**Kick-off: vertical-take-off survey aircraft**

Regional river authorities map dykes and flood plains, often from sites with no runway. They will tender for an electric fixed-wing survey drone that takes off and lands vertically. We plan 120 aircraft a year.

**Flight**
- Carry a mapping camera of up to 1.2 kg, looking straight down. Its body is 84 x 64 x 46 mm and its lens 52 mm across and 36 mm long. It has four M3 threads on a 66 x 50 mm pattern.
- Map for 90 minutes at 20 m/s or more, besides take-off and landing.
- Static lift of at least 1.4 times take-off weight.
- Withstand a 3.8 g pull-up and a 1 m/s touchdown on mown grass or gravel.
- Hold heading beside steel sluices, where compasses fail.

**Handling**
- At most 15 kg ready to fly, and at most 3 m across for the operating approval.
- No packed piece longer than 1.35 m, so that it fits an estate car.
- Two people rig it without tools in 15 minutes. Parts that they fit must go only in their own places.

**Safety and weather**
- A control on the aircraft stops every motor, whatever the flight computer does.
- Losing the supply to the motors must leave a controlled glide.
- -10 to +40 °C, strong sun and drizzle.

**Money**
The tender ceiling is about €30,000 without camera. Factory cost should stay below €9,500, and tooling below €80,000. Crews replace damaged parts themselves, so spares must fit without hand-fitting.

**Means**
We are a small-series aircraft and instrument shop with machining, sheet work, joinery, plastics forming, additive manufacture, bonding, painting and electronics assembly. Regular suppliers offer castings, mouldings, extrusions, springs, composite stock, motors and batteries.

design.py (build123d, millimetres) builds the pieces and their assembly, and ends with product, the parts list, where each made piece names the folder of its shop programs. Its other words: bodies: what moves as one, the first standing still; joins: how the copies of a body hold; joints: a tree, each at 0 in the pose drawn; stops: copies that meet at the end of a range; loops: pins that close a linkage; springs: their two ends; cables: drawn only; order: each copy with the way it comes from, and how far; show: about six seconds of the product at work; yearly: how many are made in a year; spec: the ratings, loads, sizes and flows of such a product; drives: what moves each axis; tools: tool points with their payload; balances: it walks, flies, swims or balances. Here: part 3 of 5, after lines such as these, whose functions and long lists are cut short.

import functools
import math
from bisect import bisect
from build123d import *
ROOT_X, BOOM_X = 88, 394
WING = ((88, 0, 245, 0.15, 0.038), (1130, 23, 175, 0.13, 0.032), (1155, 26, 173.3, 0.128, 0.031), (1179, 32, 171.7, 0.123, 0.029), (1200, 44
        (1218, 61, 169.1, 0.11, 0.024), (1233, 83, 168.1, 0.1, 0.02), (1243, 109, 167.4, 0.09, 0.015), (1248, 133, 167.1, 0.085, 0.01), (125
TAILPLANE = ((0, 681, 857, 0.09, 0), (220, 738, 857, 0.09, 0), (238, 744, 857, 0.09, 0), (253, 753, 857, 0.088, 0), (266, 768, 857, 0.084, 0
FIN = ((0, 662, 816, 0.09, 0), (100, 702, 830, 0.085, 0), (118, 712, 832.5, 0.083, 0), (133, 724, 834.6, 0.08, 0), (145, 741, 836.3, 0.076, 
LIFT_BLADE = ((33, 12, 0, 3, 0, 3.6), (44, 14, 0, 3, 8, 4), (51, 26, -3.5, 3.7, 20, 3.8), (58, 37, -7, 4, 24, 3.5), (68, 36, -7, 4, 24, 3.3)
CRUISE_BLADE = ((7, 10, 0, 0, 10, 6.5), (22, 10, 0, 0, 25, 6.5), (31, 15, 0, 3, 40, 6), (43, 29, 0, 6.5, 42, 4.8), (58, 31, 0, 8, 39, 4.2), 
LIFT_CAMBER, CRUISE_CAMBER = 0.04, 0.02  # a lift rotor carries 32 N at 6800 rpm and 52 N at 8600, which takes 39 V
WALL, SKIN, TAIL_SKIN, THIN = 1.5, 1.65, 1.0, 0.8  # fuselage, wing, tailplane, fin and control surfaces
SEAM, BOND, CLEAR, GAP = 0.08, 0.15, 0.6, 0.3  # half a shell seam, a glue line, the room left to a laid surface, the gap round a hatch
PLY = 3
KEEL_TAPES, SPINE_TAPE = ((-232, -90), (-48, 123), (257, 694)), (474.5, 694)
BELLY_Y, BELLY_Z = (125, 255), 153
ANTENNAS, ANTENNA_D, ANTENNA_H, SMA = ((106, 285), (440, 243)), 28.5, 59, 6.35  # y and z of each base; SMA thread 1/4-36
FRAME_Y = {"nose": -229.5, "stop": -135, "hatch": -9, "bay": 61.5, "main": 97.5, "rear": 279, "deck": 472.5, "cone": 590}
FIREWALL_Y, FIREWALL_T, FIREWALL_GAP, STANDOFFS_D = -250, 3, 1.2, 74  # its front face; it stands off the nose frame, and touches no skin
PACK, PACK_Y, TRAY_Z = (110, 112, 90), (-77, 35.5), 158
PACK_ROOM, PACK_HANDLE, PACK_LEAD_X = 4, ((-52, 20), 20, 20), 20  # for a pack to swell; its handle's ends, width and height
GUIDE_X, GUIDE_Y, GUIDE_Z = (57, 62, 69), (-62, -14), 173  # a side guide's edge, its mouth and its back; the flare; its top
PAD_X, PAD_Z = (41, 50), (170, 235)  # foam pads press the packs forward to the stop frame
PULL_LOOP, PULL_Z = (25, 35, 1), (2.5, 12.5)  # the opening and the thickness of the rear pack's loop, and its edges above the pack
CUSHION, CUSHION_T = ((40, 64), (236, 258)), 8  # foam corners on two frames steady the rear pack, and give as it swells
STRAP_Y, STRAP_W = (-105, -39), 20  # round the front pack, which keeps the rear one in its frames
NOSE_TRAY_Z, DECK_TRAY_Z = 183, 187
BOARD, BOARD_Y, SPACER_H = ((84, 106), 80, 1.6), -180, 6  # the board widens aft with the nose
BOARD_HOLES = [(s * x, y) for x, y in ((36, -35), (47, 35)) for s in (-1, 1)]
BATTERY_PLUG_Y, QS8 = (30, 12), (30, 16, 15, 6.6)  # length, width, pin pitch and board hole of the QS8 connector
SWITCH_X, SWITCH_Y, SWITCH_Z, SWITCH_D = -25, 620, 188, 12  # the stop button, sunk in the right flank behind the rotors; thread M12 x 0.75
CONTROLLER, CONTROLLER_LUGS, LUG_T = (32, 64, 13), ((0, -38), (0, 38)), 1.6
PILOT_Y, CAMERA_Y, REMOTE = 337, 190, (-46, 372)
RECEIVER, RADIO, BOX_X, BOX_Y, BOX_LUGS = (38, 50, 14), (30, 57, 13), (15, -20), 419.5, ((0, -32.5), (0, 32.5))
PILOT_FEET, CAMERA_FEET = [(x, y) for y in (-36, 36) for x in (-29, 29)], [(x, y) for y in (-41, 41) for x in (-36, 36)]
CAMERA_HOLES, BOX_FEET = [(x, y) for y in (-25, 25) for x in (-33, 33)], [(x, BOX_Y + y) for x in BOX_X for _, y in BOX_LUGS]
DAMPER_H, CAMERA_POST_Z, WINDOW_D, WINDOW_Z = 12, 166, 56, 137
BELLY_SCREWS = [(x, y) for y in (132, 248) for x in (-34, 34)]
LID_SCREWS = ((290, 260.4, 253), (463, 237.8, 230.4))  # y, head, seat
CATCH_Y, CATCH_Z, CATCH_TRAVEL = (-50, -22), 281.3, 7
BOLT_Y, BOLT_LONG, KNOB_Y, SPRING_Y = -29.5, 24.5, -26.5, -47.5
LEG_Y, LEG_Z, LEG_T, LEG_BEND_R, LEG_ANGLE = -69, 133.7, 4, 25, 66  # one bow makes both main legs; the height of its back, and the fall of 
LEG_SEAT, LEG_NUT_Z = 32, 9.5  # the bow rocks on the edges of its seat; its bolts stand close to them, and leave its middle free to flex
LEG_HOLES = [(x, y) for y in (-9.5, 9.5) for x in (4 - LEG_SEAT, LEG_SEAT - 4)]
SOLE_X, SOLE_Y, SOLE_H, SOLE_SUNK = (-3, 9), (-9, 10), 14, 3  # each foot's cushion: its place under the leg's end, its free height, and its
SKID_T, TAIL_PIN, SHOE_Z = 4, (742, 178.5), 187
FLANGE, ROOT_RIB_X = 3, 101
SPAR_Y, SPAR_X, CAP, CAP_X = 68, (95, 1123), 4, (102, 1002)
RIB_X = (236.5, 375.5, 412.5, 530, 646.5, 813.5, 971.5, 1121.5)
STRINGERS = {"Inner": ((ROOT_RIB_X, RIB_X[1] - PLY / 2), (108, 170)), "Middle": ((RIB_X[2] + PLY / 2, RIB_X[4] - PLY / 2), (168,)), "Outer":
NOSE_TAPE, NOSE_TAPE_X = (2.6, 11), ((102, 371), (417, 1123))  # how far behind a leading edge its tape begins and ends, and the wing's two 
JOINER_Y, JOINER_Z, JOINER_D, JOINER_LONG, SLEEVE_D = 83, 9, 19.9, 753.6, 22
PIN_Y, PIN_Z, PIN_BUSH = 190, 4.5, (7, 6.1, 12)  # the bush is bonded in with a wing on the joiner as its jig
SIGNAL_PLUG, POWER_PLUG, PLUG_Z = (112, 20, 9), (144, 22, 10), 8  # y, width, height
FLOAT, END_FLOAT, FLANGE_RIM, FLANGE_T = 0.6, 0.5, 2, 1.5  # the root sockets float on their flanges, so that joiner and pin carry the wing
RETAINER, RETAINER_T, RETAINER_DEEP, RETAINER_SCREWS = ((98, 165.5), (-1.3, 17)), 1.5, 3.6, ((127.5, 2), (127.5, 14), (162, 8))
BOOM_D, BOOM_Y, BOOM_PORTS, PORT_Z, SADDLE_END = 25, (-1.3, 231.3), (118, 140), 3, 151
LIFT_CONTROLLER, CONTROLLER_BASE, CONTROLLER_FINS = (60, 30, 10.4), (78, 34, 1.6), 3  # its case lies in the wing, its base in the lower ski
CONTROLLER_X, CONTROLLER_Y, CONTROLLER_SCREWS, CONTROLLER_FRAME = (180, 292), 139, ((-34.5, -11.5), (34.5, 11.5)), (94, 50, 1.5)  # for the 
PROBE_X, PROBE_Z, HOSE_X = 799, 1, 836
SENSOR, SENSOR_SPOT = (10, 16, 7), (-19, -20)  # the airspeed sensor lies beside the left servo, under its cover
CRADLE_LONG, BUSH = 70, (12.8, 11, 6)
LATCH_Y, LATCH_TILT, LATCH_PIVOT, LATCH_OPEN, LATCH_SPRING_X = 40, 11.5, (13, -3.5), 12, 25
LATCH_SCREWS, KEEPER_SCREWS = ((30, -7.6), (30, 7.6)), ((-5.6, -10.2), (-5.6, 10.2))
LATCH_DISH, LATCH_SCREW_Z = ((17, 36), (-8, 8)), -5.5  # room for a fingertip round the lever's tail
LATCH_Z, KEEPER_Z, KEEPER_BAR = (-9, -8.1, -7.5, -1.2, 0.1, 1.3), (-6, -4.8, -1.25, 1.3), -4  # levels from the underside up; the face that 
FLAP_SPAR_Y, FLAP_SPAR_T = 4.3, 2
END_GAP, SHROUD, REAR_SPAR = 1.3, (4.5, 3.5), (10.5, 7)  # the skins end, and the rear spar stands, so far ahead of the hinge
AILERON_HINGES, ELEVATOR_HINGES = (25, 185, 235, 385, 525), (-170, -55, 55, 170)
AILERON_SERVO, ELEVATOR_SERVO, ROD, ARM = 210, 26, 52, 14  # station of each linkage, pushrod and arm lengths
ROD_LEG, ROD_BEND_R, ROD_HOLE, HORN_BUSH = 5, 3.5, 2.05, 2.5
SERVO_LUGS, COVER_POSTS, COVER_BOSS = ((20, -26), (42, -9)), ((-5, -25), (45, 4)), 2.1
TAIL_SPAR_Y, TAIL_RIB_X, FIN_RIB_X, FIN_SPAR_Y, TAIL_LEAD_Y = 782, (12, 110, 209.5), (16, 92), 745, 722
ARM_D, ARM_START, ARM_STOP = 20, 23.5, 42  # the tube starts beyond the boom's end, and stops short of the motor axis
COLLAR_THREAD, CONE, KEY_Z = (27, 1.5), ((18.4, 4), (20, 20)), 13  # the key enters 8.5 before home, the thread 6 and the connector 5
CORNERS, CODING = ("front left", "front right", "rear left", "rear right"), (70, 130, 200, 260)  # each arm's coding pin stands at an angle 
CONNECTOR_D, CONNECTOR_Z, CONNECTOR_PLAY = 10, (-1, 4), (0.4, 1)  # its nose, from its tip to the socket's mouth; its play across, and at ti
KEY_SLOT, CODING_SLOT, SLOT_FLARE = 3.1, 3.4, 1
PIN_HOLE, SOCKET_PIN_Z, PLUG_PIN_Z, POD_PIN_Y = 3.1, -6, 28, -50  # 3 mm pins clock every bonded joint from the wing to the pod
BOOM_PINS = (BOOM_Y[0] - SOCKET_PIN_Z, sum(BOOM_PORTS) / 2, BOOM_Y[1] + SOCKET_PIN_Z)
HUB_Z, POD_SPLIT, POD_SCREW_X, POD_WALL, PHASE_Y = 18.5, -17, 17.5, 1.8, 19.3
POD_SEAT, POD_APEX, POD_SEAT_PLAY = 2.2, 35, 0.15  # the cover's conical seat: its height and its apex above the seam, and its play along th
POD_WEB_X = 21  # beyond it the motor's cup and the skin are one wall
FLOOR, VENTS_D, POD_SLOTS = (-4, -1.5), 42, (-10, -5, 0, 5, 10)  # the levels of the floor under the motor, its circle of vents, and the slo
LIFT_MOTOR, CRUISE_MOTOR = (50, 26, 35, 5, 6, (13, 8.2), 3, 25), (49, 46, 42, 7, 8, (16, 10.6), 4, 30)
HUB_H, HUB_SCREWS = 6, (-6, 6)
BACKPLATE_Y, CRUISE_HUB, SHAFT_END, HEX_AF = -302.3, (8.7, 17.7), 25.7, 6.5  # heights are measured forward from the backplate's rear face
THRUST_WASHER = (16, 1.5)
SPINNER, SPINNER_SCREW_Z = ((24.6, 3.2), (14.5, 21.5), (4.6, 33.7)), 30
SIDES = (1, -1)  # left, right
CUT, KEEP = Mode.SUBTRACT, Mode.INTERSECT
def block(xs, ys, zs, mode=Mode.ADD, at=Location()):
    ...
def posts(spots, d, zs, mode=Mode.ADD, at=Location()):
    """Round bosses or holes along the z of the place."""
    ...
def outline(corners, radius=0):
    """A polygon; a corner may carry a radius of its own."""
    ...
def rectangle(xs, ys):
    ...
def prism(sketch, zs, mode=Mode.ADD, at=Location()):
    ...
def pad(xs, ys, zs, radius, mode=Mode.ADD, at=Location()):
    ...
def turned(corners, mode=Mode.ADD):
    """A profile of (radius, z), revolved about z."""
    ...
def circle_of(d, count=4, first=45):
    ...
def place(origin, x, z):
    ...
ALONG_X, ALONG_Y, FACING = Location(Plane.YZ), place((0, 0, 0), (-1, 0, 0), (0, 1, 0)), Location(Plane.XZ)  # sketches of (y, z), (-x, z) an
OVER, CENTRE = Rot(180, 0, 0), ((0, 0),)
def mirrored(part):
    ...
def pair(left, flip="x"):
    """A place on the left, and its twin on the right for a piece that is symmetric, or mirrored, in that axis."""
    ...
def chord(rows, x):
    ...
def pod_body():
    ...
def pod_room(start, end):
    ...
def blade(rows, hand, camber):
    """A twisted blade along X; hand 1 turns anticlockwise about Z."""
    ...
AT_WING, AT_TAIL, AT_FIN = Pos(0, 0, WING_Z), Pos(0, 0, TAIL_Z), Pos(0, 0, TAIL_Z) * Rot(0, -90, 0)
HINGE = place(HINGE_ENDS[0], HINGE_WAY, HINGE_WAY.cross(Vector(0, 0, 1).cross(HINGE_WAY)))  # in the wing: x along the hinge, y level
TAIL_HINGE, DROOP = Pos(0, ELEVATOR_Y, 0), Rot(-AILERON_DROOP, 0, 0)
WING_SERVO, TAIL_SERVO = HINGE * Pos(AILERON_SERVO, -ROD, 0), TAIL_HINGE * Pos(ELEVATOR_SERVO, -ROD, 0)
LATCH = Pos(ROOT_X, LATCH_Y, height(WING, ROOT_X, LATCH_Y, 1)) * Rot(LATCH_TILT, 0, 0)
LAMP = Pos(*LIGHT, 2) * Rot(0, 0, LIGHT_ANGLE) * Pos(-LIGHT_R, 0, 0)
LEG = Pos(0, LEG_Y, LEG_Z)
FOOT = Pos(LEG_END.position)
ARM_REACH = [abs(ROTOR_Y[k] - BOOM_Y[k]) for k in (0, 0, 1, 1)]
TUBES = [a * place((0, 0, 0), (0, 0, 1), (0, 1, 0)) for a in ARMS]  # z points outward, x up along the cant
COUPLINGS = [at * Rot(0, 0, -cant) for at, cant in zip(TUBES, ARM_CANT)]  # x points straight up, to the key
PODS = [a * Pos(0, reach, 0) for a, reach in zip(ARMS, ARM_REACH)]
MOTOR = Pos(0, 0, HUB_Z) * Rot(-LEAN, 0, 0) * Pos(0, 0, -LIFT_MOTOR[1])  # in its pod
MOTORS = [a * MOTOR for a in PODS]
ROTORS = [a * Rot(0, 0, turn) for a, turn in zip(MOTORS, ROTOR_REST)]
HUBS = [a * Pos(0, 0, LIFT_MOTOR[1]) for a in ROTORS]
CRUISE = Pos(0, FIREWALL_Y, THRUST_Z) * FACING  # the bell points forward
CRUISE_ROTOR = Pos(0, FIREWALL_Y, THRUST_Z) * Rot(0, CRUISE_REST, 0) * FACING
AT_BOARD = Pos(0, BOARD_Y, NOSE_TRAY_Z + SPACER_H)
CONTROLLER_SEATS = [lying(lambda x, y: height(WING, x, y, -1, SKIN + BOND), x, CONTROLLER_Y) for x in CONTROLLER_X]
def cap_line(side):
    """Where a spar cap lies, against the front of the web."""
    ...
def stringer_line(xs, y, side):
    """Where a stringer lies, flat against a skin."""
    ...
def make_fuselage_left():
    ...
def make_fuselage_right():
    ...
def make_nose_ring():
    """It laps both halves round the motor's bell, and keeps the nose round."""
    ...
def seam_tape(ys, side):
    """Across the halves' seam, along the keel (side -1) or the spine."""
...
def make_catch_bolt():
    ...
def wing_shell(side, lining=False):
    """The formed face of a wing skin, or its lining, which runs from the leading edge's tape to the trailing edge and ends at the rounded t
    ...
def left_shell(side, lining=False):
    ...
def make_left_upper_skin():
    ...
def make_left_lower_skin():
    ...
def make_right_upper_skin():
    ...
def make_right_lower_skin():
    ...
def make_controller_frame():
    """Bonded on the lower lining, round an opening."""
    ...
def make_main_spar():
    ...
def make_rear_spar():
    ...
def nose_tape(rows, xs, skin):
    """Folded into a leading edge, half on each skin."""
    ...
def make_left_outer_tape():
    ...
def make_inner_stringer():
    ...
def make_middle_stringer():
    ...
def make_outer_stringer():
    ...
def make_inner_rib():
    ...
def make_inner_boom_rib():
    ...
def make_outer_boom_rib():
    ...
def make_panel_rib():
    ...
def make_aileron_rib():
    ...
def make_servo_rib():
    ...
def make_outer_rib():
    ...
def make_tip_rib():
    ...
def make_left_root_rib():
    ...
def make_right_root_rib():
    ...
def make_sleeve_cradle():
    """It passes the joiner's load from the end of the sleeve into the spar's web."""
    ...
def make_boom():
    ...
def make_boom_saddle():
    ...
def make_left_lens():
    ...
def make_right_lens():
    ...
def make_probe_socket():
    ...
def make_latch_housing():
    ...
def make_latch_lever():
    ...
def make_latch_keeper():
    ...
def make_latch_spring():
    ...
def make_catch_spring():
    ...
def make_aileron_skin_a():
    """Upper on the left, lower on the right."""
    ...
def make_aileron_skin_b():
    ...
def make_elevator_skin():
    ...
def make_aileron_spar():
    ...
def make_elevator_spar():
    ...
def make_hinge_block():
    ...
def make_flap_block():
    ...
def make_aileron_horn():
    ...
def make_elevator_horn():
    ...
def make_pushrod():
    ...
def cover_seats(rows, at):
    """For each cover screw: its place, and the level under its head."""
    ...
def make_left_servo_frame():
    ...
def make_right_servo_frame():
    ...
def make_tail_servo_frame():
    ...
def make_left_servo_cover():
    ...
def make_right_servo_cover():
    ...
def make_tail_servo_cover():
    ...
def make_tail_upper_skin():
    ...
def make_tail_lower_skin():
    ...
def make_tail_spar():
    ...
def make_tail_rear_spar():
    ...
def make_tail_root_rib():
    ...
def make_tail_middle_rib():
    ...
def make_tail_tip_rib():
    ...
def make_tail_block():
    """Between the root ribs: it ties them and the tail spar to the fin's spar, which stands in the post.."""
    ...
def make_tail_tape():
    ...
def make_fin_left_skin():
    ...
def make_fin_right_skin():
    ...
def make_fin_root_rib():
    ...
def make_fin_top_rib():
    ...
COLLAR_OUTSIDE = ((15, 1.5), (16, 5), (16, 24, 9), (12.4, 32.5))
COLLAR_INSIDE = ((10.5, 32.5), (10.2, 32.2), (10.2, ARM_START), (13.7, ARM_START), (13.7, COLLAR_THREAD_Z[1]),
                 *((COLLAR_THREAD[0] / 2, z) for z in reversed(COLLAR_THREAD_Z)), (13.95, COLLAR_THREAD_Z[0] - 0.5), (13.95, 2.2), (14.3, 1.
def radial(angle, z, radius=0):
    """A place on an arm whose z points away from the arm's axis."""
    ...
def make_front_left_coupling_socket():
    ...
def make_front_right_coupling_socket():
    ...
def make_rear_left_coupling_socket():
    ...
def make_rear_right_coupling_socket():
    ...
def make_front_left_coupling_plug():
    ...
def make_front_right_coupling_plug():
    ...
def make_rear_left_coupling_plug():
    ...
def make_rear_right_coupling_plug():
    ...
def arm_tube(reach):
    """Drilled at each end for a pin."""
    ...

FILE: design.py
def make_collar():
    with BuildPart() as p:
        turned(COLLAR_OUTSIDE + COLLAR_INSIDE)
    return p.part


POD_SCREWS = [(s * POD_SCREW_X, 0) for s in SIDES]
POD_VENTS = [spot for spot in circle_of(VENTS_D, 6, 30) if spot[1] < PHASE_Y]  # air and rain pass down through the motor's floor, as they do by its leads
LEAD_WINDOW = ((-7.3, 7.3), (14.5, 23.5))


def pod_seat(play=0):
    """The cover's share of the pod: a cone through the seam, which meets the skin nearly square and centres the cover.."""
    seam, apex = section(pod_body(), Plane.XY.offset(POD_SPLIT), mode=Mode.PRIVATE).wire(), (0, 0, POD_SPLIT + POD_APEX)
    return Pos(0, 0, -play) * Solid.make_loft([scale(seam, 1 - rise / POD_APEX, about=apex, mode=Mode.PRIVATE).wire() for rise in (-10, POD_SEAT)], ruled=True)


def make_motor_pod():
    (under, floor), cup, cone = FLOOR, LIFT_MOTOR[0] + 2.4, pod_seat()
    with BuildPart() as room:
        add(pod_room(2 - ARM_STOP, 45))
        posts(CENTRE, cup + 2 * POD_WALL, (under, 40), CUT, MOTOR)
        posts(CENTRE, cup + 9, (17.5, 40), CUT, MOTOR)
        posts(POD_SCREWS, 7.5, (-30, -10), CUT)
        for side in SIDES:
            block((side * POD_WEB_X, side * 40), (-40, 40), (under, 40), CUT, MOTOR)
    with BuildPart() as seat:
        add(cone)
        posts(POD_SCREWS, 9, (POD_SPLIT, 0), CUT)
    with BuildPart() as p:
        add(pod_body())
        add(seat.part, mode=CUT)
        add(room.part, mode=CUT)
        posts(CENTRE, cup, (floor, 40), CUT, MOTOR)
        posts(CENTRE, ARM_D + 2 * BOND, (-80, -ARM_STOP), CUT, ALONG_Y)
        posts(CENTRE, ARM_D - 2.5, (-80, 4 - ARM_STOP), CUT, ALONG_Y)
        posts(circle_of(LIFT_MOTOR[7]), 5.2, (-6, 0), CUT, MOTOR)
        posts(CENTRE, 13, (-6, 0), CUT, MOTOR)
        pad(*LEAD_WINDOW, (-6, 0), 2, CUT, MOTOR)
        posts(POD_VENTS, 7, (under - 0.5, 0), CUT, MOTOR)
        posts([(0, POD_PIN_Y)], PIN_HOLE, (-20, 0), CUT)
        posts(POD_SCREWS, 3.5, (-30, POD_SPLIT + 5.2), CUT)
    return p.part


def make_pod_cover():
    """It closes the pod over the motor's screws and plugs."""
    cone = pod_seat(POD_SEAT_PLAY)
    with BuildPart() as room:
        add(pod_room(2 - ARM_STOP, 45))
        posts(POD_SCREWS, 7.5, (-30, POD_SPLIT), CUT)
    with BuildPart() as p:
        add(pod_body())
        add(cone, mode=KEEP)
        add(room.part, mode=CUT)
        for x in POD_SLOTS:
            pad((x - 1.5, x + 1.5), (-14, 20), (-40, 0), 1.4, CUT)
        posts(POD_SCREWS, 2.8, (-40, 0), CUT)
        posts(POD_SCREWS, 5.2, (-40, POD_SPLIT - 3.5), CUT)
    return p.part


def make_motor_plate():
    """It spreads the motor's heat and its screws' grip over the pod's floor, and passes its leads and cooling air."""
    with BuildPart() as p:
        posts(CENTRE, LIFT_MOTOR[0] + 1.5, (-1.5, 0))
        pad(LEAD_WINDOW[0], (LEAD_WINDOW[1][0], 30), (-2, 1), 2, CUT)
        posts(POD_VENTS, 7, (-2, 1), CUT)
        posts(CENTRE, 13, (-2, 1), CUT)
        posts(circle_of(LIFT_MOTOR[7]), 3.4, (-2, 1), CUT)
    return p.part


BREAK = 0.3  # the chamfer on each of the backplate's outer edges
BACKPLATE = ((26 - BREAK, 0), (26, BREAK), (25.3, SPINNER[0][1] - BREAK), (25.3 - BREAK, SPINNER[0][1]), (22, SPINNER[0][1]), (22, 5 - BREAK), (22 - BREAK, 5),
             (10, 5), (10, CRUISE_HUB[0] - BREAK), (10 - BREAK, CRUISE_HUB[0]))


def make_backplate():
    with BuildPart() as p:
        turned([(3, 0), *BACKPLATE, (3, CRUISE_HUB[0])])
        with BuildSketch():
            RegularPolygon((HEX_AF + 0.06) / 2, 6, major_radius=False)
        extrude(amount=10, mode=CUT)
    return p.part


def make_thrust_washer():
    """Hard steel: it spreads the nut's clamp from the shaft's narrow shoulder over the backplate.."""
    with BuildPart() as p:
        posts(CENTRE, THRUST_WASHER[0], (0, THRUST_WASHER[1]))
        with BuildSketch():
            RegularPolygon((HEX_AF + 0.15) / 2, 6, major_radius=False)
        extrude(amount=THRUST_WASHER[1], mode=CUT)
    return p.part


SPINNER_INSIDE = ((22.05, SPINNER[0][1]), (22.05, 5.2), (12.5, 20), (7.5, SHAFT_END + 0.2))
SPINNER_SLOT = (13, CRUISE_HUB[1] + 1)  # width, and the height to which it is cut


def make_spinner():
    with BuildPart() as p:
        with BuildSketch(Plane.XZ):
            with BuildLine():
                ThreePointArc(*SPINNER)
                Polyline(SPINNER[-1], (3, SPINNER[-1][1]), (3, SPINNER_SCREW_Z), (1.7, SPINNER_SCREW_Z), (1.7, SPINNER_INSIDE[-1][1]), *reversed(SPINNER_INSIDE))
                Line(SPINNER_INSIDE[0], SPINNER[0])
            make_face()
        revolve(axis=Axis.Z)
        block((-30, 30), (-SPINNER_SLOT[0] / 2, SPINNER_SLOT[0] / 2), (0, SPINNER_SLOT[1]), CUT)
    return p.part


def tube(outside, bore, long):
    with BuildPart() as p:
        posts(CENTRE, outside, (0, long))
        posts(CENTRE, bore, (0, long), CUT)
    return p.part


def make_spar_cap():
    with BuildPart() as p:
        block((0, CAP_X[1] - CAP_X[0]), (-CAP / 2, CAP / 2), (-CAP / 2, CAP / 2))
    return p.part


def stator(motor):
    """Base, bearing tube, and twelve wound teeth."""
    bell, high, base, thick, shaft, (seat, _), screw, circle = motor
    top = high - 5
    with BuildPart() as p:
        posts(CENTRE, base, (0, thick))
        posts(CENTRE, seat + 5, (0, top))
        for k in range(12):
            at = Rot(0, 0, 30 * k)
            block((seat / 2 + 1, bell / 2 - 3.7), (-1.4, 1.4), (thick + 3, top - 1), at=at)
            block((bell / 2 - 4.8, bell / 2 - 3.7), (-4.4, 4.4), (thick + 3, top - 1), at=at)
            block((13, bell / 2 - 5.2), (-3.1, 3.1), (thick + 1.2, top + 0.8), at=at)
        posts(CENTRE, seat - 1.6, (0, top), CUT)
        for zs in ((0, 5), (top - 5, top)):
            posts(CENTRE, seat - 0.008, zs, CUT)  # N7 seats
        posts(circle_of(circle), screw, (0, thick), CUT)
    return p.part


def bell_of(motor):
    """The spoked bell with its ring of magnets, and the shaft as far as the circlip's groove."""
    bell, high, _, thick, shaft, (_, ring), _, _ = motor
    end = -1 - shaft / 4  # DIN 6799 asks for a shoulder beyond the groove
    with BuildPart() as p:
        turned([(0, end), (shaft / 2, end), (shaft / 2, -0.95), (shaft / 2 - 0.5, -0.95), (shaft / 2 - 0.5, 0), (shaft / 2, 0), (shaft / 2, high - 5), (ring / 2, high - 5), (ring / 2, high - 4.6), (9, high - 4.6), (9, high - 2.6),
                (bell / 2 - 2.8, high - 3.4), (bell / 2 - 2.8, thick + 1), (bell / 2, thick + 1), (bell / 2, high - 2.4), (bell / 2 - 1.2, high - 1.2), (10, high), (0, high)])
        for k in range(12):
            prism(outline([(11.5, -1.6), (bell / 2 - 3.5, -4.3), (bell / 2 - 3.5, 4.3), (11.5, 1.6)]), (high - 3.8, high), CUT, Rot(0, 0, 30 * k + 15))
    return p.part


def make_lift_rotor():
    high = LIFT_MOTOR[1]
    with BuildPart() as p:
        add(bell_of(LIFT_MOTOR))
        posts(CENTRE, 4, (high, high + 3))
        posts([(x, 0) for x in HUB_SCREWS], 3, (high - 4.6, high), CUT)
    return p.part


SHAFT_TIP = FIREWALL_Y - BACKPLATE_Y + SHAFT_END


def make_cruise_rotor():
    shoulder_z = FIREWALL_Y - BACKPLATE_Y - THRUST_WASHER[1]
    with BuildPart() as p:
        add(bell_of(CRUISE_MOTOR))
        posts(CENTRE, CRUISE_MOTOR[4], (CRUISE_MOTOR[1], shoulder_z))
        with BuildSketch(Plane.XY.offset(shoulder_z)):
            RegularPolygon(HEX_AF / 2, 6, major_radius=False)
        extrude(amount=8 + THRUST_WASHER[1])
        posts(CENTRE, 6, (shoulder_z, SHAFT_TIP))
        posts(CENTRE, 3, (SHAFT_TIP - 9, SHAFT_TIP), CUT)
    return p.part


def make_lead_sleeve():
    with BuildPart() as p:
        prism(lead_slot(0.05), (-FIREWALL_T - 1, 0))
        prism(lead_slot(0.9), (-FIREWALL_T - 1, 0), CUT)
    return p.part

def lift_propeller(hand):
    """Two carbon blades, each on a bolt in the hub bar."""
    with BuildPart() as p:
        pad((-44, 44), (-6.5, 6.5), (0, HUB_H), 6.4)
        posts(CENTRE, 19, (0, HUB_H))
        add([blade(LIFT_BLADE, hand, LIFT_CAMBER).rotate(Axis.Z, a) for a in (0, 180)])
        posts([(-38, 0), (38, 0)], 7, (HUB_H, HUB_H + 1.5))
        posts([(-38, 0), (38, 0)], 2.6, (HUB_H + 0.3, HUB_H + 2), CUT)
        posts(CENTRE, 4.05, (0, HUB_H), CUT)
        posts([(x, 0) for x in HUB_SCREWS], 3.2, (0, HUB_H), CUT)
    return p.part


def make_cruise_propeller():
    half = (CRUISE_HUB[1] - CRUISE_HUB[0]) / 2
    with BuildPart() as p:
        posts(CENTRE, 20, (-half, half))
        add([blade(CRUISE_BLADE, 1, CRUISE_CAMBER).rotate(Axis.Z, a) for a in (0, 180)])
        posts(CENTRE, 6.1, (-half, half), CUT)
    return p.part


def case(size, holes=(), radius=2):
    """A closed unit that stands on z = 0; any holes are tapped into its underside."""
    with BuildPart() as p:
        pad((-size[0] / 2, size[0] / 2), (-size[1] / 2, size[1] / 2), (0, size[2]), radius)
        if holes:
            posts(holes, 3, (0, 7), CUT)
    return p.part


def lugged(size, lugs, z):
    """A unit with a lug at each end, which is screwed down from above."""
    with BuildPart() as p:
        add(case(size))
        pad((-5, 5), (lugs[0][1] - 4, lugs[1][1] + 4), (z, z + LUG_T), 3)
        posts(lugs, 3.2, (z, z + LUG_T), CUT)
    return p.part


def make_lift_controller():
    """A sealed case with its input capacitors, on a finned base. Supply and throttle enter at one end, the phases leave at the other."""
    (long, wide, thick), span = CONTROLLER_BASE, LIFT_CONTROLLER[0] - 4
    with BuildPart() as p:
        add(case(LIFT_CONTROLLER))
        pad((-long / 2, long / 2), (-wide / 2, wide / 2), (-thick, 0), 3)
        with Locations((0, 0, -thick - CONTROLLER_FINS / 2)):
            with GridLocations(span / 14, 0, 15, 1):
                Box(1.2, wide - 2, CONTROLLER_FINS)
        posts(CONTROLLER_SCREWS, 3.2, (-thick, 0), CUT)
    return p.part


def make_cruise_controller():
    with BuildPart() as p:
        add(lugged(CONTROLLER, CONTROLLER_LUGS, CONTROLLER[2]))
        for x in (-12, -6, 0, 6, 12):
            block((x - 1.6, x + 1.6), (-32, 32), (0, 2.5), CUT)
    return p.part


def make_battery():
    """With a carrying handle, and a boss for each lead."""
    (ys, wide, high), top = PACK_HANDLE, PACK[2]
    with BuildPart() as p:
        add(case(PACK, radius=5))
        fillet(p.edges().group_by(Axis.Z)[0] + p.edges().group_by(Axis.Z)[-1], 3)
        pad(ys, (top - 9, top + high), (-wide / 2, wide / 2), 7, at=ALONG_X)
        prism(outline([(ys[0] + 3, top), (ys[1] - 3, top), (ys[1] - 3, top + high - 3, 4), (ys[0] + 3, top + high - 3, 4)]), (-wide, wide), CUT, ALONG_X)
        for x in (-PACK_LEAD_X, PACK_LEAD_X):
            pad((x - 6, x + 6), (-PACK[1] / 2 + 4, -PACK[1] / 2 + 17), (top - 1, top + 10), 2)
    return p.part


def make_pack_pad():
    with BuildPart() as p:
        block((-(PAD_X[1] - PAD_X[0]) / 2, (PAD_X[1] - PAD_X[0]) / 2), (PACK_Y[1] + PACK[1] / 2, FRAME_Y["main"] - PLY / 2), PAD_Z)
    return p.part


def make_pack_cushion():
    """Round an upper edge of the rear pack, in (x, z)."""
    (x0, x1), (z0, z1) = CUSHION
    x, top = PACK[0] / 2, TRAY_Z + PACK[2]
    with BuildPart() as p:
        prism(outline([(x, z0), (x1, z0), (x1, z1, 8), (x0, z1), (x0, top), (x, top, 3)]), (-CUSHION_T / 2, CUSHION_T / 2))
    return p.part


def make_strap():
    """Round the front pack and under the tray."""
    loop = lambda t: both_sides([(50 + t * 0.4, TRAY_Z - PLY - t, 0), (PACK[0] / 2 + t, TRAY_Z + 1.5 - t * 0.4, 0), (PACK[0] / 2 + t, TRAY_Z + PACK[2] + t, 3 + t)])
    with BuildPart() as p:
        prism(loop(1.2), (-STRAP_W / 2, STRAP_W / 2))
        prism(loop(0), (-STRAP_W, STRAP_W), CUT)
    return p.part


def make_pull_loop():
    """Round the front post of the rear pack's handle. It reaches into the hatch, and draws the pack out of its frames."""
    (wide, long, thick), (ys, post, _) = PULL_LOOP, PACK_HANDLE
    loop = lambda t: both_sides([(post / 2 + t, ys[0] + 3 + t, t), (post / 2 + t, ys[0] - 2, 10), (wide / 2 + t, ys[0] - 14, 10), (wide / 2 + t, ys[0] - long - t, 10 + t)])
    with BuildPart() as p:
        prism(loop(thick), PULL_Z)
        prism(loop(0), PULL_Z, CUT)
    return p.part


def make_autopilot():
    with BuildPart() as p:
        pad((-34, 34), (-43, 43), (0, 2), 5)
        pad((-22, 22), (-43, 43), (0, 15), 2)
        pad((-19, 19), (-19, 19), (15, 31), 3)
        posts(PILOT_FEET, 3.2, (0, 2), CUT)
    return p.part


def make_camera():
    with BuildPart() as p:
        add(case((84, 64, 46), CAMERA_HOLES, 5))
        posts(CENTRE, 52, (-36, 0))
        posts(CENTRE, 40, (-36, -33), CUT)
    return p.part


def make_camera_plate():
    with BuildPart() as p:
        pad((-45, 45), (-49, 49), (-PLY, 0), 7)
        posts(CENTRE, 54, (-PLY, 0), CUT)
        posts(CAMERA_FEET + CAMERA_HOLES, 3.4, (-PLY, 0), CUT)
    return p.part


def bobbin(waist):
    """An M3 stud below, an M3 hole above."""
    with BuildPart() as p:
        turned([(0, -7), (1.5, -7), (1.5, 0), (5, 0), (5, 2), (waist / 2, DAMPER_H / 2, 3), (5, DAMPER_H - 2), (5, DAMPER_H), (1.5, DAMPER_H), (1.5, DAMPER_H - 6), (0, DAMPER_H - 6)])
    return p.part


def make_damper():
    return bobbin(7.6)


def make_gel_damper():
    """Four of them carry the autopilot at 31 Hz, far below the rotors' 113."""
    return bobbin(5.6)


def make_window():
    with BuildPart() as p:
        posts(CENTRE, WINDOW_D, (0, 2))
    return p.part


def make_antenna():
    r = ANTENNA_D / 2
    with BuildPart() as p:
        turned([(0, -10), (SMA / 2, -10), (SMA / 2, 0), (r, 0, 1), (r, 19), (r - 1, 23), (r - 1.3, ANTENNA_H, 1.5), (0, ANTENNA_H)])
    return p.part


def plug_pair(wide, high, socket, flange=False):
    """Along x: a plug's chamfered nose enters its socket's flared mouth at x = 0.."""
    wall = 1.22 if socket else 1.2
    nose = rectangle((wall - wide / 2, wide / 2 - wall), (wall - high / 2, high / 2 - wall))
    with BuildPart() as p:
        block((-18, -0.2) if socket else (0, 16), (-wide / 2, wide / 2), (-high / 2, high / 2))
        if flange:
            front = -RETAINER_DEEP - END_FLOAT / 2
            block((front - FLANGE_T, front), (-wide / 2 - FLANGE_RIM, wide / 2 + FLANGE_RIM), (-high / 2 - FLANGE_RIM, high / 2 + FLANGE_RIM))
        prism(outline(nose), (-7.3, 0) if socket else (-7, 0), CUT if socket else Mode.ADD, ALONG_X)
        end = p.faces().sort_by(Axis.X)[-1 if socket else 0]
        chamfer((end.inner_wires()[0] if socket else end).edges(), 0.6 if socket else 0.8)
    return p.part


def arm_connector(socket):
    """Its keyway stops on a pin of the coupling, which sets its depth and the angle of its poles. The housings never meet, so the collar clamps metal only."""
    (tip, mouth), (across, end) = CONNECTOR_Z, CONNECTOR_PLAY
    d, zs = (CONNECTOR_D + across, (tip - end, mouth)) if socket else (CONNECTOR_D, (tip, mouth + end))
    with BuildPart() as nose:
        turned([(0, zs[0]), *([(d / 2, zs[0]), (d / 2, mouth - 0.6), (d / 2 + 0.6, mouth)] if socket else [(d / 2 - 0.7, tip), (d / 2, tip + 0.7), (d / 2, zs[1])]), (0, zs[1])])
        block((d / 2 - 1, 7), (-7, 7), zs, CUT)
    with BuildPart() as p:
        posts(CENTRE, 14, (-10, mouth) if socket else (zs[1], 14))
        add(nose.part, mode=CUT if socket else Mode.ADD)
        block((5.9, 8), (-KEY_SLOT / 2, KEY_SLOT / 2), (-10, SOCKET_PIN_Z + 1.5) if socket else (KEY_Z - 1.5, 14), CUT)
    return p.part


def make_probe():
    with BuildPart() as p:
        turned([(0.8, -38), (2.5, -38, 1.2), (2.5, -6), (4, -5), (4, 0), (2.5, 0), (2.5, 22), (0, 22), (0, -30), (0.8, -30)])
    return p.part


def make_lamp():
    with BuildPart() as p:
        pad((-1, 9), (-7, 7), (-2, 2), 1.5)
    return p.part


def make_servo_case():
    """A 10 mm wing servo."""
    with BuildPart() as p:
        pad((3, 38), (-22, 8), (-5, 5), 1.5)
        pad((16.5, 23.5), (-29, -20), (-0.75, 0.75), 3)
        pad((36, 45), (-12.5, -5.5), (-0.75, 0.75), 3)
        posts(SERVO_LUGS, 2.3, (-1, 1), CUT)
        posts(CENTRE, 4.06, (3, 9), CUT, ALONG_X)
    return p.part


def make_servo_arm():
    with BuildPart() as p:
        prism(outline([(3.2, 0), (-3.2, 0), (-2.4, -ARM), (2.4, -ARM)]), (-1, 1), at=ALONG_X)
        posts(CENTRE, 6.6, (-1, 2.9), at=ALONG_X)
        posts([(0, -ARM)], 5, (-1, 1), at=ALONG_X)
        posts(CENTRE, 4, (0, 8.9), at=ALONG_X)
        posts([(0, -ARM)], ROD_HOLE, (-2, 2), CUT, ALONG_X)
    return p.part


def barbs(ys):
    """Grooves round a hinge's shank, into which the glue keys."""
    for y in ys:
        with Locations(Pos(0, y, 0) * ALONG_Y):
            Torus(1.4, 0.45, mode=CUT)


def make_hinge_eye():
    with BuildPart() as p:
        posts(CENTRE, 4, (-0.75, 0.75), at=ALONG_X)
        block((-0.75, 0.75), (-3, 0), (-0.9, 0.9))
        posts(CENTRE, 2.4, (-19, -2.4), at=ALONG_Y)
        posts(CENTRE, 1.26, (-1, 1), CUT, ALONG_X)
        barbs((-17.5, -15.5, -13.5))
    return p.part


def make_hinge_fork():
    with BuildPart() as p:
        posts(CENTRE, 4, (-1.9, 1.9), at=ALONG_X)
        block((-1.9, 1.9), (0, 3.2), (-1.3, 1.3))
        posts(CENTRE, 4.5, (-0.8, 0.8), CUT, ALONG_X)
        posts(CENTRE, 1.2, (-1, 1), at=ALONG_X)
        posts(CENTRE, 2.4, (2.6, 11), at=ALONG_Y)
        barbs((6.5, 8.2))
    return p.part


def make_switch():
    with BuildPart() as p:
        turned([(0, -3), (4, -3, 0.6), (4, -1.5), (7, -1.5, 0.5), (7, 0), (SWITCH_D / 2, 0), (SWITCH_D / 2, 10), (4.5, 10), (4.5, 16), (0, 16)])
    return p.part


def make_spacer():
    """An M3 stud below, an M3 hole above."""
    with BuildPart() as p:
        add(nut(3, 5.5, SPACER_H))
        posts(CENTRE, 3, (-6, 0.8))
    return p.part


BOARD_CORNERS = [(s * BOARD[0][k] / 2, (k - 0.5) * BOARD[1]) for s, k in ((-1, 0), (1, 0), (1, 1), (-1, 1))]


def make_power_board():
    with BuildPart() as p:
        prism(outline(BOARD_CORNERS, 3), (0, BOARD[2]))
        posts(BOARD_HOLES, 3.2, (0, BOARD[2]), CUT)
        posts([(s * QS8[2] / 2, y) for y in BATTERY_PLUG_Y for s in SIDES], QS8[3], (0, BOARD[2]), CUT)
    return p.part


# ======== Standard parts
def screw(d, long, head, high, kind="cap"):
    """Its origin is under the head, or on top of a countersunk one."""
    tops = {"cap": [(d / 2, 0), (head / 2, 0), (head / 2, high * 0.9), (head * 0.46, high), (0, high)], "button": [(d / 2, 0), (head / 2, 0), (head / 2, high * 0.15), (head * 0.42, high * 0.6), (head * 0.2, high), (0, high)],
            "countersunk": [(d / 2, -high), (head / 2, 0), (0, 0)], "tapping": [(d / 2, 0), (head / 2, 0), (head / 2, high * 0.58), (head / 3, high), (0, high)]}
    tip = [(0.2, -long), (d / 2, -long + 0.8 * d)] if kind == "tapping" else [(0.38 * d, -long), (d / 2, -long + 0.12 * d)]
    with BuildPart() as p:
        turned([(0, -long), *tip, *tops[kind]])
        with BuildSketch(Plane.XY.offset(tops[kind][-1][1])):
            RegularPolygon(0.33 * d, 6, major_radius=False)
        extrude(amount=-0.55 * high, mode=CUT)
    return p.part


def nut(d, flats, high):
    with BuildPart() as p:
        with BuildSketch():
            RegularPolygon(flats / 2, 6, major_radius=False)
            Circle(d / 2, mode=CUT)
        extrude(amount=high)
    return p.part


def lock_nut(d, flats, hexagon, high):
    with BuildPart() as p:
        add(nut(d, flats, hexagon))
        turned([(d / 2, hexagon), (0.47 * flats, hexagon), (0.47 * flats, high - 0.7), (0.4 * flats, high), (d / 2, high)])
    return p.part


def dowel(d, long):
    with BuildPart() as p:
        posts(CENTRE, d, (0, long))
        chamfer(p.edges().filter_by(GeomType.CIRCLE), d / 10)
    return p.part


def insert(d, long):
    with BuildPart() as p:
        posts(CENTRE, d + 1, (-long, 0))
        posts(CENTRE, d, (-long, 0), CUT)
    return p.part


def circlip(groove, outside, thick):
    with BuildPart() as p:
        posts(CENTRE, outside, (0, thick))
        posts(CENTRE, groove, (0, thick), CUT)
        block((0, outside), (-groove * 0.41, groove * 0.41), (0, thick), CUT)
    return p.part


def o_ring(bore, cord):
    with BuildPart() as p:
        Torus((bore + cord) / 2, cord / 2)
    return p.part


# ======== The aircraft
WING_SERVOS, AT_TAIL_SERVO = pair(AT_WING * WING_SERVO, "z"), AT_TAIL * TAIL_SERVO
LINKAGES = [*pair(AT_WING * WING_SERVO, "y"), AT_TAIL_SERVO]  # left aileron, right aileron, elevator; z points up
RODS = [*pair(AT_WING * WING_SERVO * Pos(0, 0, -ARM), "z"), AT_TAIL_SERVO * Pos(0, 0, -ARM)]
AT_AILERON, AT_ELEVATOR = AT_WING * HINGE * DROOP, AT_TAIL * TAIL_HINGE
LATCHES, AT_CATCH = pair(AT_WING * LATCH, "y"), Pos(0, 0, CATCH_Z)
PROBE_Y, AT_SENSOR = chord(WING, PROBE_X)[0] - 6, WING_SERVO * Pos(*SENSOR_SPOT, 0.75 - SENSOR[2])
DAMPERS = [Pos(x, PILOT_Y + y, DECK_TRAY_Z) for x, y in PILOT_FEET] + [Pos(x, CAMERA_Y + y, CAMERA_POST_Z) for x, y in CAMERA_FEET]
BATTERY_PLUGS = [AT_BOARD * place((0, y, BOARD[2] + 18), (0, 0, 1), (0, 1, 0)) for y in BATTERY_PLUG_Y]
AT_SWITCH = Pos(SWITCH_X, SWITCH_Y, SWITCH_Z) * ALONG_X
AT_RECEIVER, AT_RADIO = (Pos(x, BOX_Y, DECK_TRAY_Z + SPACER_H) for x in BOX_X)
STANDOFFS = [CRUISE * Pos(x, y, -FIREWALL_T) * OVER for x, y in circle_of(STANDOFFS_D)]
SPACERS = [Pos(x, BOARD_Y + y, NOSE_TRAY_Z) for x, y in BOARD_HOLES] + [Pos(x, y, DECK_TRAY_Z) for x, y in BOX_FEET]


def both(at, spots):
    """Places on the left, then their twins on the right."""
    return [pair(at * spot)[k] for k in (0, 1) for spot in spots]


def root_plugs(plug):
    return pair(AT_WING * Pos(ROOT_X, plug[0], PLUG_Z), "y")


def hinges(left):
    return [pair(left * Pos(x, 0, 0))[k] for k in (0, 1) for x in AILERON_HINGES] + [AT_ELEVATOR * Pos(x, 0, 0) for x in ELEVATOR_HINGES]


CONTROLLERS = [at for seat in CONTROLLER_SEATS for at in pair(AT_WING * seat)]  # in the order of the arms
EYES, FORKS = hinges(AT_WING * HINGE), hinges(AT_AILERON)


def stringers(name):
    """The left wing's upper and lower ones, then the right wing's, each with its top against the skin."""
    xs, ys = STRINGERS[name]
    return [pair(AT_WING * stringer_line(xs, y, side) * Rot(90 - 90 * side, 0, 0), "y")[k] for k in (0, 1) for side in SIDES for y in ys]


def bearing_seats(motor):
    return Pos(), Pos(0, 0, motor[1] - 10)


if __name__ == "__main__":
    button = {size: screw(*size, 1.9 * size[0], 0.55 * size[0], "button") for size in ((3, 6), (3, 8), (3, 10), (4, 8), (4, 10), (4, 20))}
    cap = {size: screw(*size, {2.5: 4.5, 3: 5.5}[size[0]], size[0]) for size in ((2.5, 8), (3, 12))}
    tapping, countersunk, small_nut = screw(2.2, 6.5, 4.2, 1.83, "tapping"), screw(3, 12, 6.72, 1.86, "countersunk"), nut(3, 5.5, 2.4)
    inserts = {2.5: insert(2.5, 4), 3: insert(3, 4)}
    rib = lambda x: pair(AT_WING * Pos(x, 0, 0) * ALONG_X, "z")
    tail_ribs = lambda x: pair(AT_TAIL * Pos(x, 0, 0) * ALONG_X, "z")
    bulkhead = lambda name: Pos(0, FRAME_Y[name], 0) * FACING
    each = lambda places, piece: [at * piece for at in places]
    assembly = Compound(children=[
        Pos() * make_fuselage_left(),  # Left fuselage half-1
        Pos() * make_fuselage_right(),  # Right fuselage half-1
        Pos() * make_centre_section(),  # Centre section-1
        Pos() * make_front_hatch(),  # Front hatch-1
        Pos() * make_rear_hatch(),  # Rear hatch-1
        Pos() * make_belly_cover(),  # Belly cover-1
        Pos() * make_left_hatch_rail(),  # Left hatch rail-1
        Pos() * make_right_hatch_rail(),  # Right hatch rail-1
        Pos() * make_rear_rim(),  # Rear rim-1
        Pos() * make_belly_rim(),  # Belly rim-1
        bulkhead("nose") * make_nose_frame(),  # Nose frame-1
        bulkhead("stop") * make_stop_frame(),  # Stop frame-1
        bulkhead("hatch") * make_hatch_frame(),  # Hatch frame-1
        bulkhead("bay") * make_bay_frame(),  # Bay frame-1
        bulkhead("main") * make_main_frame(),  # Main frame-1
        bulkhead("rear") * make_rear_frame(),  # Rear frame-1
        bulkhead("deck") * make_deck_frame(),  # Deck frame-1
        bulkhead("cone") * make_cone_frame(),  # Cone frame-1
        Pos() * make_battery_tray(),  # Battery tray-1
        Pos() * make_nose_tray(),  # Nose tray-1
        Pos() * make_avionics_tray(),  # Avionics tray-1
        *each(pair(Pos(0, 0, GUIDE_Z - PLY / 2), "z"), make_pack_guide()),  # Pack guide
        Pos() * seam_tape(KEEL_TAPES[0], -1),  # Front keel tape-1
        Pos() * seam_tape(KEEL_TAPES[1], -1),  # Middle keel tape-1
        Pos() * seam_tape(KEEL_TAPES[2], -1),  # Rear keel tape-1
        Pos() * seam_tape(SPINE_TAPE, 1),  # Spine tape-1
        Pos() * make_nose_ring(),  # Nose ring-1
        CRUISE * make_firewall(),  # Firewall-1
        CRUISE * make_lead_sleeve(),  # Lead sleeve-1
        *each(STANDOFFS, nut(4, 7, STANDOFF)),  # Standoff
        *each([at * Pos(0, 0, -FIREWALL_T) * OVER for at in STANDOFFS], button[4, 8]),  # Standoff screw
        *each([at * Pos(0, 0, STANDOFF + PLY) for at in STANDOFFS], tube(9, 4.3, 0.8)),  # Frame washer
        *each([at * Pos(0, 0, STANDOFF + PLY + 0.8) for at in STANDOFFS], button[4, 10]),  # Frame screw
        AT_WING * Pos(-ROOT_X + 0.2, JOINER_Y, JOINER_Z) * ALONG_X * tube(SLEEVE_D, 20, 2 * ROOT_X - 0.4),  # Centre sleeve-1
        AT_WING * Pos(-JOINER_LONG / 2, JOINER_Y, JOINER_Z) * ALONG_X * tube(JOINER_D, 17, JOINER_LONG),  # Wing joiner-1
        *each([Pos(0, y, head) for y, head, _ in LID_SCREWS], countersunk),  # Hatch screw
        *each([Pos(0, y, seat) for y, _, seat in LID_SCREWS], inserts[3]),  # Hatch insert
        *each([Pos(x, y, BELLY_Z - 4) * OVER for x, y in BELLY_SCREWS], button[3, 8]),  # Belly screw
        *each([Pos(x, y, BELLY_Z) * OVER for x, y in BELLY_SCREWS], inserts[3]),  # Belly insert
        AT_CATCH * Pos(0, 0, 2.7) * make_catch_plate(),  # Catch plate-1
        AT_CATCH * Pos(0, BOLT_Y, 0) * ALONG_Y * make_catch_bolt(),  # Catch bolt-1
        AT_CATCH * Pos(0, KNOB_Y, -2) * dowel(3, 16),  # Catch knob-1
        AT_CATCH * Pos(0, SPRING_Y, 0) * ALONG_Y * make_catch_spring(),  # Catch spring-1

        Pos() * make_leg_mount(),  # Leg mount-1
        LEG * make_main_legs(),  # Main legs-1
        FOOT * make_left_foot(),  # Left foot-1
        pair(FOOT)[1] * make_right_foot(),  # Right foot-1
        *each(pair(FOOT * Pos(sum(SOLE_X) / 2, 0, -FOOT.position.Z) * ALONG_X, "z"), make_foot_sole()),  # Foot sole
        *each([LEG * Pos(x, y, -LEG_T) * OVER for x, y in LEG_HOLES], button[4, 20]),  # Leg screw
        *each([LEG * Pos(x, y, LEG_NUT_Z) for x, y in LEG_HOLES], lock_nut(4, 7, 3.2, 5)),  # Leg nut
        ALONG_X * make_tail_leg(),  # Tail leg-1
        ALONG_X * make_tail_foot(),  # Tail foot-1
        Pos() * make_tail_shoe(),  # Tail shoe-1
        Pos(-7, *TAIL_PIN) * ALONG_X * dowel(4, 14),  # Tail leg pin-1

        AT_WING * make_left_upper_skin(),  # Left upper skin-1
        AT_WING * make_left_lower_skin(),  # Left lower skin-1
        AT_WING * make_right_upper_skin(),  # Right upper skin-1
        AT_WING * make_right_lower_skin(),  # Right lower skin-1
        AT_WING * left_shell(1, lining=True),  # Left upper lining-1
        AT_WING * left_shell(-1, lining=True),  # Left lower lining-1
        AT_WING * mirrored(wing_shell(1, True)),  # Right upper lining-1
        AT_WING * mirrored(wing_shell(-1, True)),  # Right lower lining-1
        AT_WING * make_left_root_rib(),  # Left root rib-1
        AT_WING * make_right_root_rib(),  # Right root rib-1
        *each(pair(AT_WING * Pos(0, SPAR_Y, 0) * FACING, "z"), make_main_spar()),  # Main spar
        *each(pair(AT_WING * HINGE * Pos(0, -REAR_SPAR[0], 0) * FACING, "z"), make_rear_spar()),  # Rear spar
        *each(pair(AT_WING * cap_line(1), "y"), make_spar_cap()),  # Upper spar cap
        *each(pair(AT_WING * cap_line(-1), "y"), make_spar_cap()),  # Lower spar cap
        *each(rib(RIB_X[0]), make_inner_rib()),  # Inner rib
        *each(rib(RIB_X[1]), make_inner_boom_rib()),  # Inner boom rib
        *each(rib(RIB_X[2]), make_outer_boom_rib()),  # Outer boom rib
        *each(rib(RIB_X[3]), make_panel_rib()),  # Panel rib
        *each(rib(RIB_X[4]), make_aileron_rib()),  # Aileron rib
        *each(rib(RIB_X[5]), make_servo_rib()),  # Servo rib
        *each(rib(RIB_X[6]), make_outer_rib()),  # Outer rib
        *each(rib(RIB_X[7]), make_tip_rib()),  # Tip rib
        *each(stringers("Inner"), make_inner_stringer()),  # Inner stringer
        *each(stringers("Middle"), make_middle_stringer()),  # Middle stringer
        *each(stringers("Outer"), make_outer_stringer()),  # Outer stringer
        AT_WING * nose_tape(WING, NOSE_TAPE_X[0], SKIN),  # Left inner tape-1
        AT_WING * make_left_outer_tape(),  # Left outer tape-1
        AT_WING * mirrored(nose_tape(WING, NOSE_TAPE_X[0], SKIN)),  # Right inner tape-1
        AT_WING * mirrored(nose_tape(WING, NOSE_TAPE_X[1], SKIN)),  # Right outer tape-1
        *each(pair(AT_WING * Pos(ROOT_X, JOINER_Y, JOINER_Z) * ALONG_X), tube(SLEEVE_D, 20, RIB_X[1] + PLY / 2 - ROOT_X)),  # Wing sleeve
        *each(pair(AT_WING * Pos(RIB_X[1] - (PLY + CRADLE_LONG) / 2 - BOND, 0, 0)), make_sleeve_cradle()),  # Sleeve cradle
        *each(pair(AT_WING * Pos(ROOT_RIB_X - 24, PIN_Y, PIN_Z) * ALONG_X), dowel(6, 24)),  # Incidence pin
        *each(pair(AT_WING * Pos(BOOM_X, 0, 0)), make_boom()),  # Boom
        *each(pair(AT_WING * Pos(BOOM_X, 0, 0)), make_boom_saddle()),  # Boom saddle
        *each(both(AT_WING, [Pos(BOOM_X - BOOM_D / 2 - 0.5, y, PORT_Z) * ALONG_X for y in BOOM_PORTS]), tube(*BUSH)),  # Port bush
        *each(CONTROLLERS, make_controller_frame()),  # Controller frame
        *each([at * Pos(x, y, 0) * OVER for at in CONTROLLERS for x, y in CONTROLLER_SCREWS], inserts[3]),  # Controller insert
        *each(CONTROLLERS, make_lift_controller()),  # Lift controller
        *each([at * Pos(x, y, -CONTROLLER_BASE[2]) * OVER for at in CONTROLLERS for x, y in CONTROLLER_SCREWS], button[3, 6]),  # Lift controller screw
        *each(root_plugs(SIGNAL_PLUG), plug_pair(*SIGNAL_PLUG[1:], False)),  # Signal plug
        *each(root_plugs(SIGNAL_PLUG), plug_pair(*SIGNAL_PLUG[1:], True, True)),  # Signal socket
        *each(root_plugs(POWER_PLUG), plug_pair(*POWER_PLUG[1:], False)),  # Power plug
        *each(root_plugs(POWER_PLUG), plug_pair(*POWER_PLUG[1:], True, True)),  # Power socket
        *each(rib(ROOT_X - RETAINER_DEEP + RETAINER_T / 2), make_socket_retainer()),  # Socket retainer
        *each(both(AT_WING, [Pos(ROOT_X - RETAINER_DEEP + RETAINER_T, y, z) * ALONG_X for y, z in RETAINER_SCREWS]), tapping),  # Retainer screw
        *each(pair(AT_WING * Pos(ROOT_X - 0.2 - PIN_BUSH[2], PIN_Y, PIN_Z) * ALONG_X), tube(*PIN_BUSH)),  # Pin bush
        AT_WING * make_left_lens(),  # Left lens-1
        AT_WING * make_right_lens(),  # Right lens-1
        AT_WING * LAMP * make_lamp(),  # Red lamp-1
        pair(AT_WING * LAMP, "y")[1] * make_lamp(),  # Green lamp-1
        AT_WING * make_probe_socket(),  # Probe socket-1
        AT_WING * Pos(PROBE_X, PROBE_Y, PROBE_Z) * ALONG_Y * make_probe(),  # Pitot probe-1
        AT_WING * AT_SENSOR * case(SENSOR, radius=1),  # Airspeed sensor-1

        *each(LATCHES, make_latch_housing()),  # Latch housing
        *each([at * FACING for at in LATCHES], make_latch_lever()),  # Latch lever
        *each(LATCHES, make_latch_keeper()),  # Latch keeper
        *each([at * Pos(LATCH_PIVOT[0], -10, LATCH_PIVOT[1]) * ALONG_Y for at in LATCHES], dowel(2, 20)),  # Latch pin
        *each([at * Pos(LATCH_SPRING_X, 0, LATCH_Z[1]) for at in LATCHES], make_latch_spring()),  # Latch spring
        *each([at * Pos(x, y, LATCH_SCREW_Z) for at in LATCHES for x, y in LATCH_SCREWS], cap[2.5, 8]),  # Latch screw
        *each([at * Pos(x, y, LATCH_Z[0]) for at in LATCHES for x, y in LATCH_SCREWS], inserts[2.5]),  # Latch insert
        *each([at * Pos(x, y, -2) for at in LATCHES for x, y in KEEPER_SCREWS], cap[2.5, 8]),  # Keeper screw
        *each([at * Pos(x, y, KEEPER_Z[0]) for at in LATCHES for x, y in KEEPER_SCREWS], inserts[2.5]),  # Keeper insert

        *each(pair(AT_AILERON, "z"), make_aileron_skin_a()),  # Aileron skin A
        *each(pair(AT_AILERON, "z"), make_aileron_skin_b()),  # Aileron skin B
        *each(pair(AT_AILERON * Pos(0, FLAP_SPAR_Y, 0) * FACING, "z"), make_aileron_spar()),  # Aileron spar
        *each(pair(AT_AILERON * Pos(AILERON_SERVO, 0, 0)), make_aileron_horn()),  # Aileron horn

        *each([AT_ELEVATOR, AT_ELEVATOR * Rot(0, 180, 0)], make_elevator_skin()),  # Elevator skin
        AT_ELEVATOR * Pos(0, FLAP_SPAR_Y, 0) * FACING * make_elevator_spar(),  # Elevator spar-1
        AT_ELEVATOR * Pos(ELEVATOR_SERVO, 0, 0) * make_elevator_horn(),  # Elevator horn-1
        *each(EYES, make_hinge_eye()),  # Hinge eye
        *each(FORKS, make_hinge_fork()),  # Hinge fork
        *each([at * Pos(0, -REAR_SPAR[k >= 2 * len(AILERON_HINGES)] - PLY / 2, 0) * FACING for k, at in enumerate(EYES)], make_hinge_block()),  # Hinge block
        *each([at * Pos(0, FLAP_SPAR_Y + FLAP_SPAR_T / 2, 0) * ALONG_Y for at in FORKS], make_flap_block()),  # Flap block
        *each([*WING_SERVOS, AT_TAIL_SERVO], make_servo_case()),  # Servo
        *each(LINKAGES, make_servo_arm()),  # Servo arm
        *each(RODS, make_pushrod()),  # Pushrod
        *each([at * Pos(-1, ROD, 0) * ALONG_X for at in RODS], tube(HORN_BUSH, ROD_HOLE, 2)),  # Horn bush
        *each([at * Pos(1.3, y, 0) * ALONG_X for at in RODS for y in (0, ROD)], tube(4.6, 1.9, 1.2)),  # Rod retainer
        AT_WING * WING_SERVO * make_left_servo_frame(),  # Left servo frame-1
        pair(AT_WING * WING_SERVO)[1] * make_right_servo_frame(),  # Right servo frame-1
        AT_TAIL_SERVO * make_tail_servo_frame(),  # Tail servo frame-1
        AT_WING * make_left_servo_cover(),  # Left servo cover-1
        AT_WING * make_right_servo_cover(),  # Right servo cover-1
        AT_TAIL * make_tail_servo_cover(),  # Tail servo cover-1
        *each(both(AT_WING * WING_SERVO, lugs := [Pos(x, y, -0.75) * OVER for x, y in SERVO_LUGS]) + [AT_TAIL_SERVO * at for at in lugs], tapping),  # Servo screw
        *each(both(AT_WING * WING_SERVO, [Pos(*q) * OVER for q in cover_seats(WING, WING_SERVO)]) + [AT_TAIL_SERVO * Pos(*q) * OVER for q in cover_seats(TAILPLANE, TAIL_SERVO)], tapping),  # Cover screw

        Pos() * make_tail_post(),  # Tail post-1
        AT_TAIL * make_tail_upper_skin(),  # Tail upper skin-1
        AT_TAIL * make_tail_lower_skin(),  # Tail lower skin-1
        AT_TAIL * Pos(0, TAIL_SPAR_Y, 0) * FACING * make_tail_spar(),  # Tail spar-1
        AT_ELEVATOR * Pos(0, -REAR_SPAR[1], 0) * FACING * make_tail_rear_spar(),  # Tail rear spar-1
        *each(tail_ribs(TAIL_RIB_X[0]), make_tail_root_rib()),  # Tail root rib
        *each(tail_ribs(TAIL_RIB_X[1]), make_tail_middle_rib()),  # Tail middle rib
        *each(tail_ribs(TAIL_RIB_X[2]), make_tail_tip_rib()),  # Tail tip rib
        AT_TAIL * make_tail_block(),  # Tail block-1
        AT_TAIL * make_tail_tape(),  # Tail tape-1
        AT_FIN * make_fin_left_skin(),  # Fin left skin-1
        AT_FIN * make_fin_right_skin(),  # Fin right skin-1
        AT_FIN * Pos(FIN_RIB_X[0], 0, 0) * ALONG_X * make_fin_root_rib(),  # Fin root rib-1
        AT_FIN * Pos(FIN_RIB_X[1], 0, 0) * ALONG_X * make_fin_top_rib(),  # Fin top rib-1
        AT_FIN * nose_tape(FIN, (FIN_RIB_X[0] - PLY, FIN_RIB_X[1] + PLY), THIN),  # Fin tape-1
        Pos(0, FIN_SPAR_Y, SHOE_Z + 2) * tube(6, 4, 135),  # Fin spar-1

        COUPLINGS[0] * make_front_left_coupling_socket(),  # Front left coupling socket-1
        COUPLINGS[1] * make_front_right_coupling_socket(),  # Front right coupling socket-1
        COUPLINGS[2] * make_rear_left_coupling_socket(),  # Rear left coupling socket-1
        COUPLINGS[3] * make_rear_right_coupling_socket(),  # Rear right coupling socket-1
        COUPLINGS[0] * make_front_left_coupling_plug(),  # Front left coupling plug-1
        COUPLINGS[1] * make_front_right_coupling_plug(),  # Front right coupling plug-1
        COUPLINGS[2] * make_rear_left_coupling_plug(),  # Rear left coupling plug-1
        COUPLINGS[3] * make_rear_right_coupling_plug(),  # Rear right coupling plug-1
        *each(COUPLINGS, make_collar()),  # Collar
        *each([at * radial(0, KEY_Z, 6.05) for at in COUPLINGS], pin := dowel(3, 6)),  # Coupling key
        *each([at * radial(angle, KEY_Z, 7.05) for at, angle in zip(COUPLINGS, CODING)], dowel(3, 5)),  # Coding pin
        *each([at * radial(0, SOCKET_PIN_Z, 6.4) for at in COUPLINGS], pin),  # Socket pin
        *each([at * radial(180, PLUG_PIN_Z, 3.85) for at in TUBES], pin),  # Plug pin
        *each([at * Pos(0, POD_PIN_Y, -13) for at in PODS], pin),  # Pod pin
        *each(pair(AT_WING * Pos(BOOM_X, BOOM_PINS[1], BOOM_D / 2 - 1.5)), pin),  # Boom pin
        *each([at * Pos(0, 0, 4) for at in COUPLINGS], o_ring(24.5, 2)),  # Collar O-ring
        *each(COUPLINGS, arm_connector(True)),  # Arm socket
        *each(COUPLINGS, arm_connector(False)),  # Arm plug
        *each(TUBES[:2], arm_tube(ARM_REACH[0])),  # Front arm tube
        *each(TUBES[2:], arm_tube(ARM_REACH[2])),  # Rear arm tube
        *each(PODS, make_motor_pod()),  # Motor pod
        *each(PODS, make_pod_cover()),  # Pod cover
        *each([at * Pos(x, y, POD_SPLIT - 3.5) * OVER for at in PODS for x, y in POD_SCREWS], cap[2.5, 8]),  # Pod screw
        *each([at * Pos(x, y, POD_SPLIT) * OVER for at in PODS for x, y in POD_SCREWS], inserts[2.5]),  # Pod insert
        *each(MOTORS, make_motor_plate()),  # Motor plate
        *each(seats := [at * Pos(x, y, FLOOR[0]) for at in MOTORS for x, y in circle_of(LIFT_MOTOR[7])], tube(5, 3.2, FLOOR[1] - FLOOR[0])),  # Motor sleeve
        *each([at * OVER for at in seats], tube(7, 3.2, 0.5)),  # Motor washer
        *each([at * Pos(0, 0, -0.5) * OVER for at in seats], button[3, 8]),  # Motor screw
        *each(MOTORS, stator(LIFT_MOTOR)),  # Lift stator
        *each(ROTORS, make_lift_rotor()),  # Lift rotor
        *each([at * seat for at in MOTORS for seat in bearing_seats(LIFT_MOTOR)], tube(13, 8.6, 5)),  # Lift bearing outer ring
        *each([at * seat for at in ROTORS for seat in bearing_seats(LIFT_MOTOR)], tube(8.2, 6, 5)),  # Lift bearing inner ring
        *each([at * Pos(0, 0, -0.95) for at in ROTORS], circlip(5, 11, 0.7)),  # Lift shaft clip
        *each([HUBS[0], HUBS[3]], lift_propeller(1)),  # Anticlockwise propeller
        *each([HUBS[1], HUBS[2]], lift_propeller(-1)),  # Clockwise propeller
        *each([at * Pos(x, 0, HUB_H) for at in HUBS for x in HUB_SCREWS], button[3, 10]),  # Propeller screw

        CRUISE * stator(CRUISE_MOTOR),  # Cruise stator-1
        CRUISE_ROTOR * make_cruise_rotor(),  # Cruise rotor-1
        *each([CRUISE * seat for seat in bearing_seats(CRUISE_MOTOR)], tube(16, 11, 5)),  # Cruise bearing outer ring
        *each([CRUISE_ROTOR * seat for seat in bearing_seats(CRUISE_MOTOR)], tube(10.6, 8, 5)),  # Cruise bearing inner ring
        CRUISE_ROTOR * Pos(0, 0, -0.95) * circlip(7, 14, 0.9),  # Cruise shaft clip-1
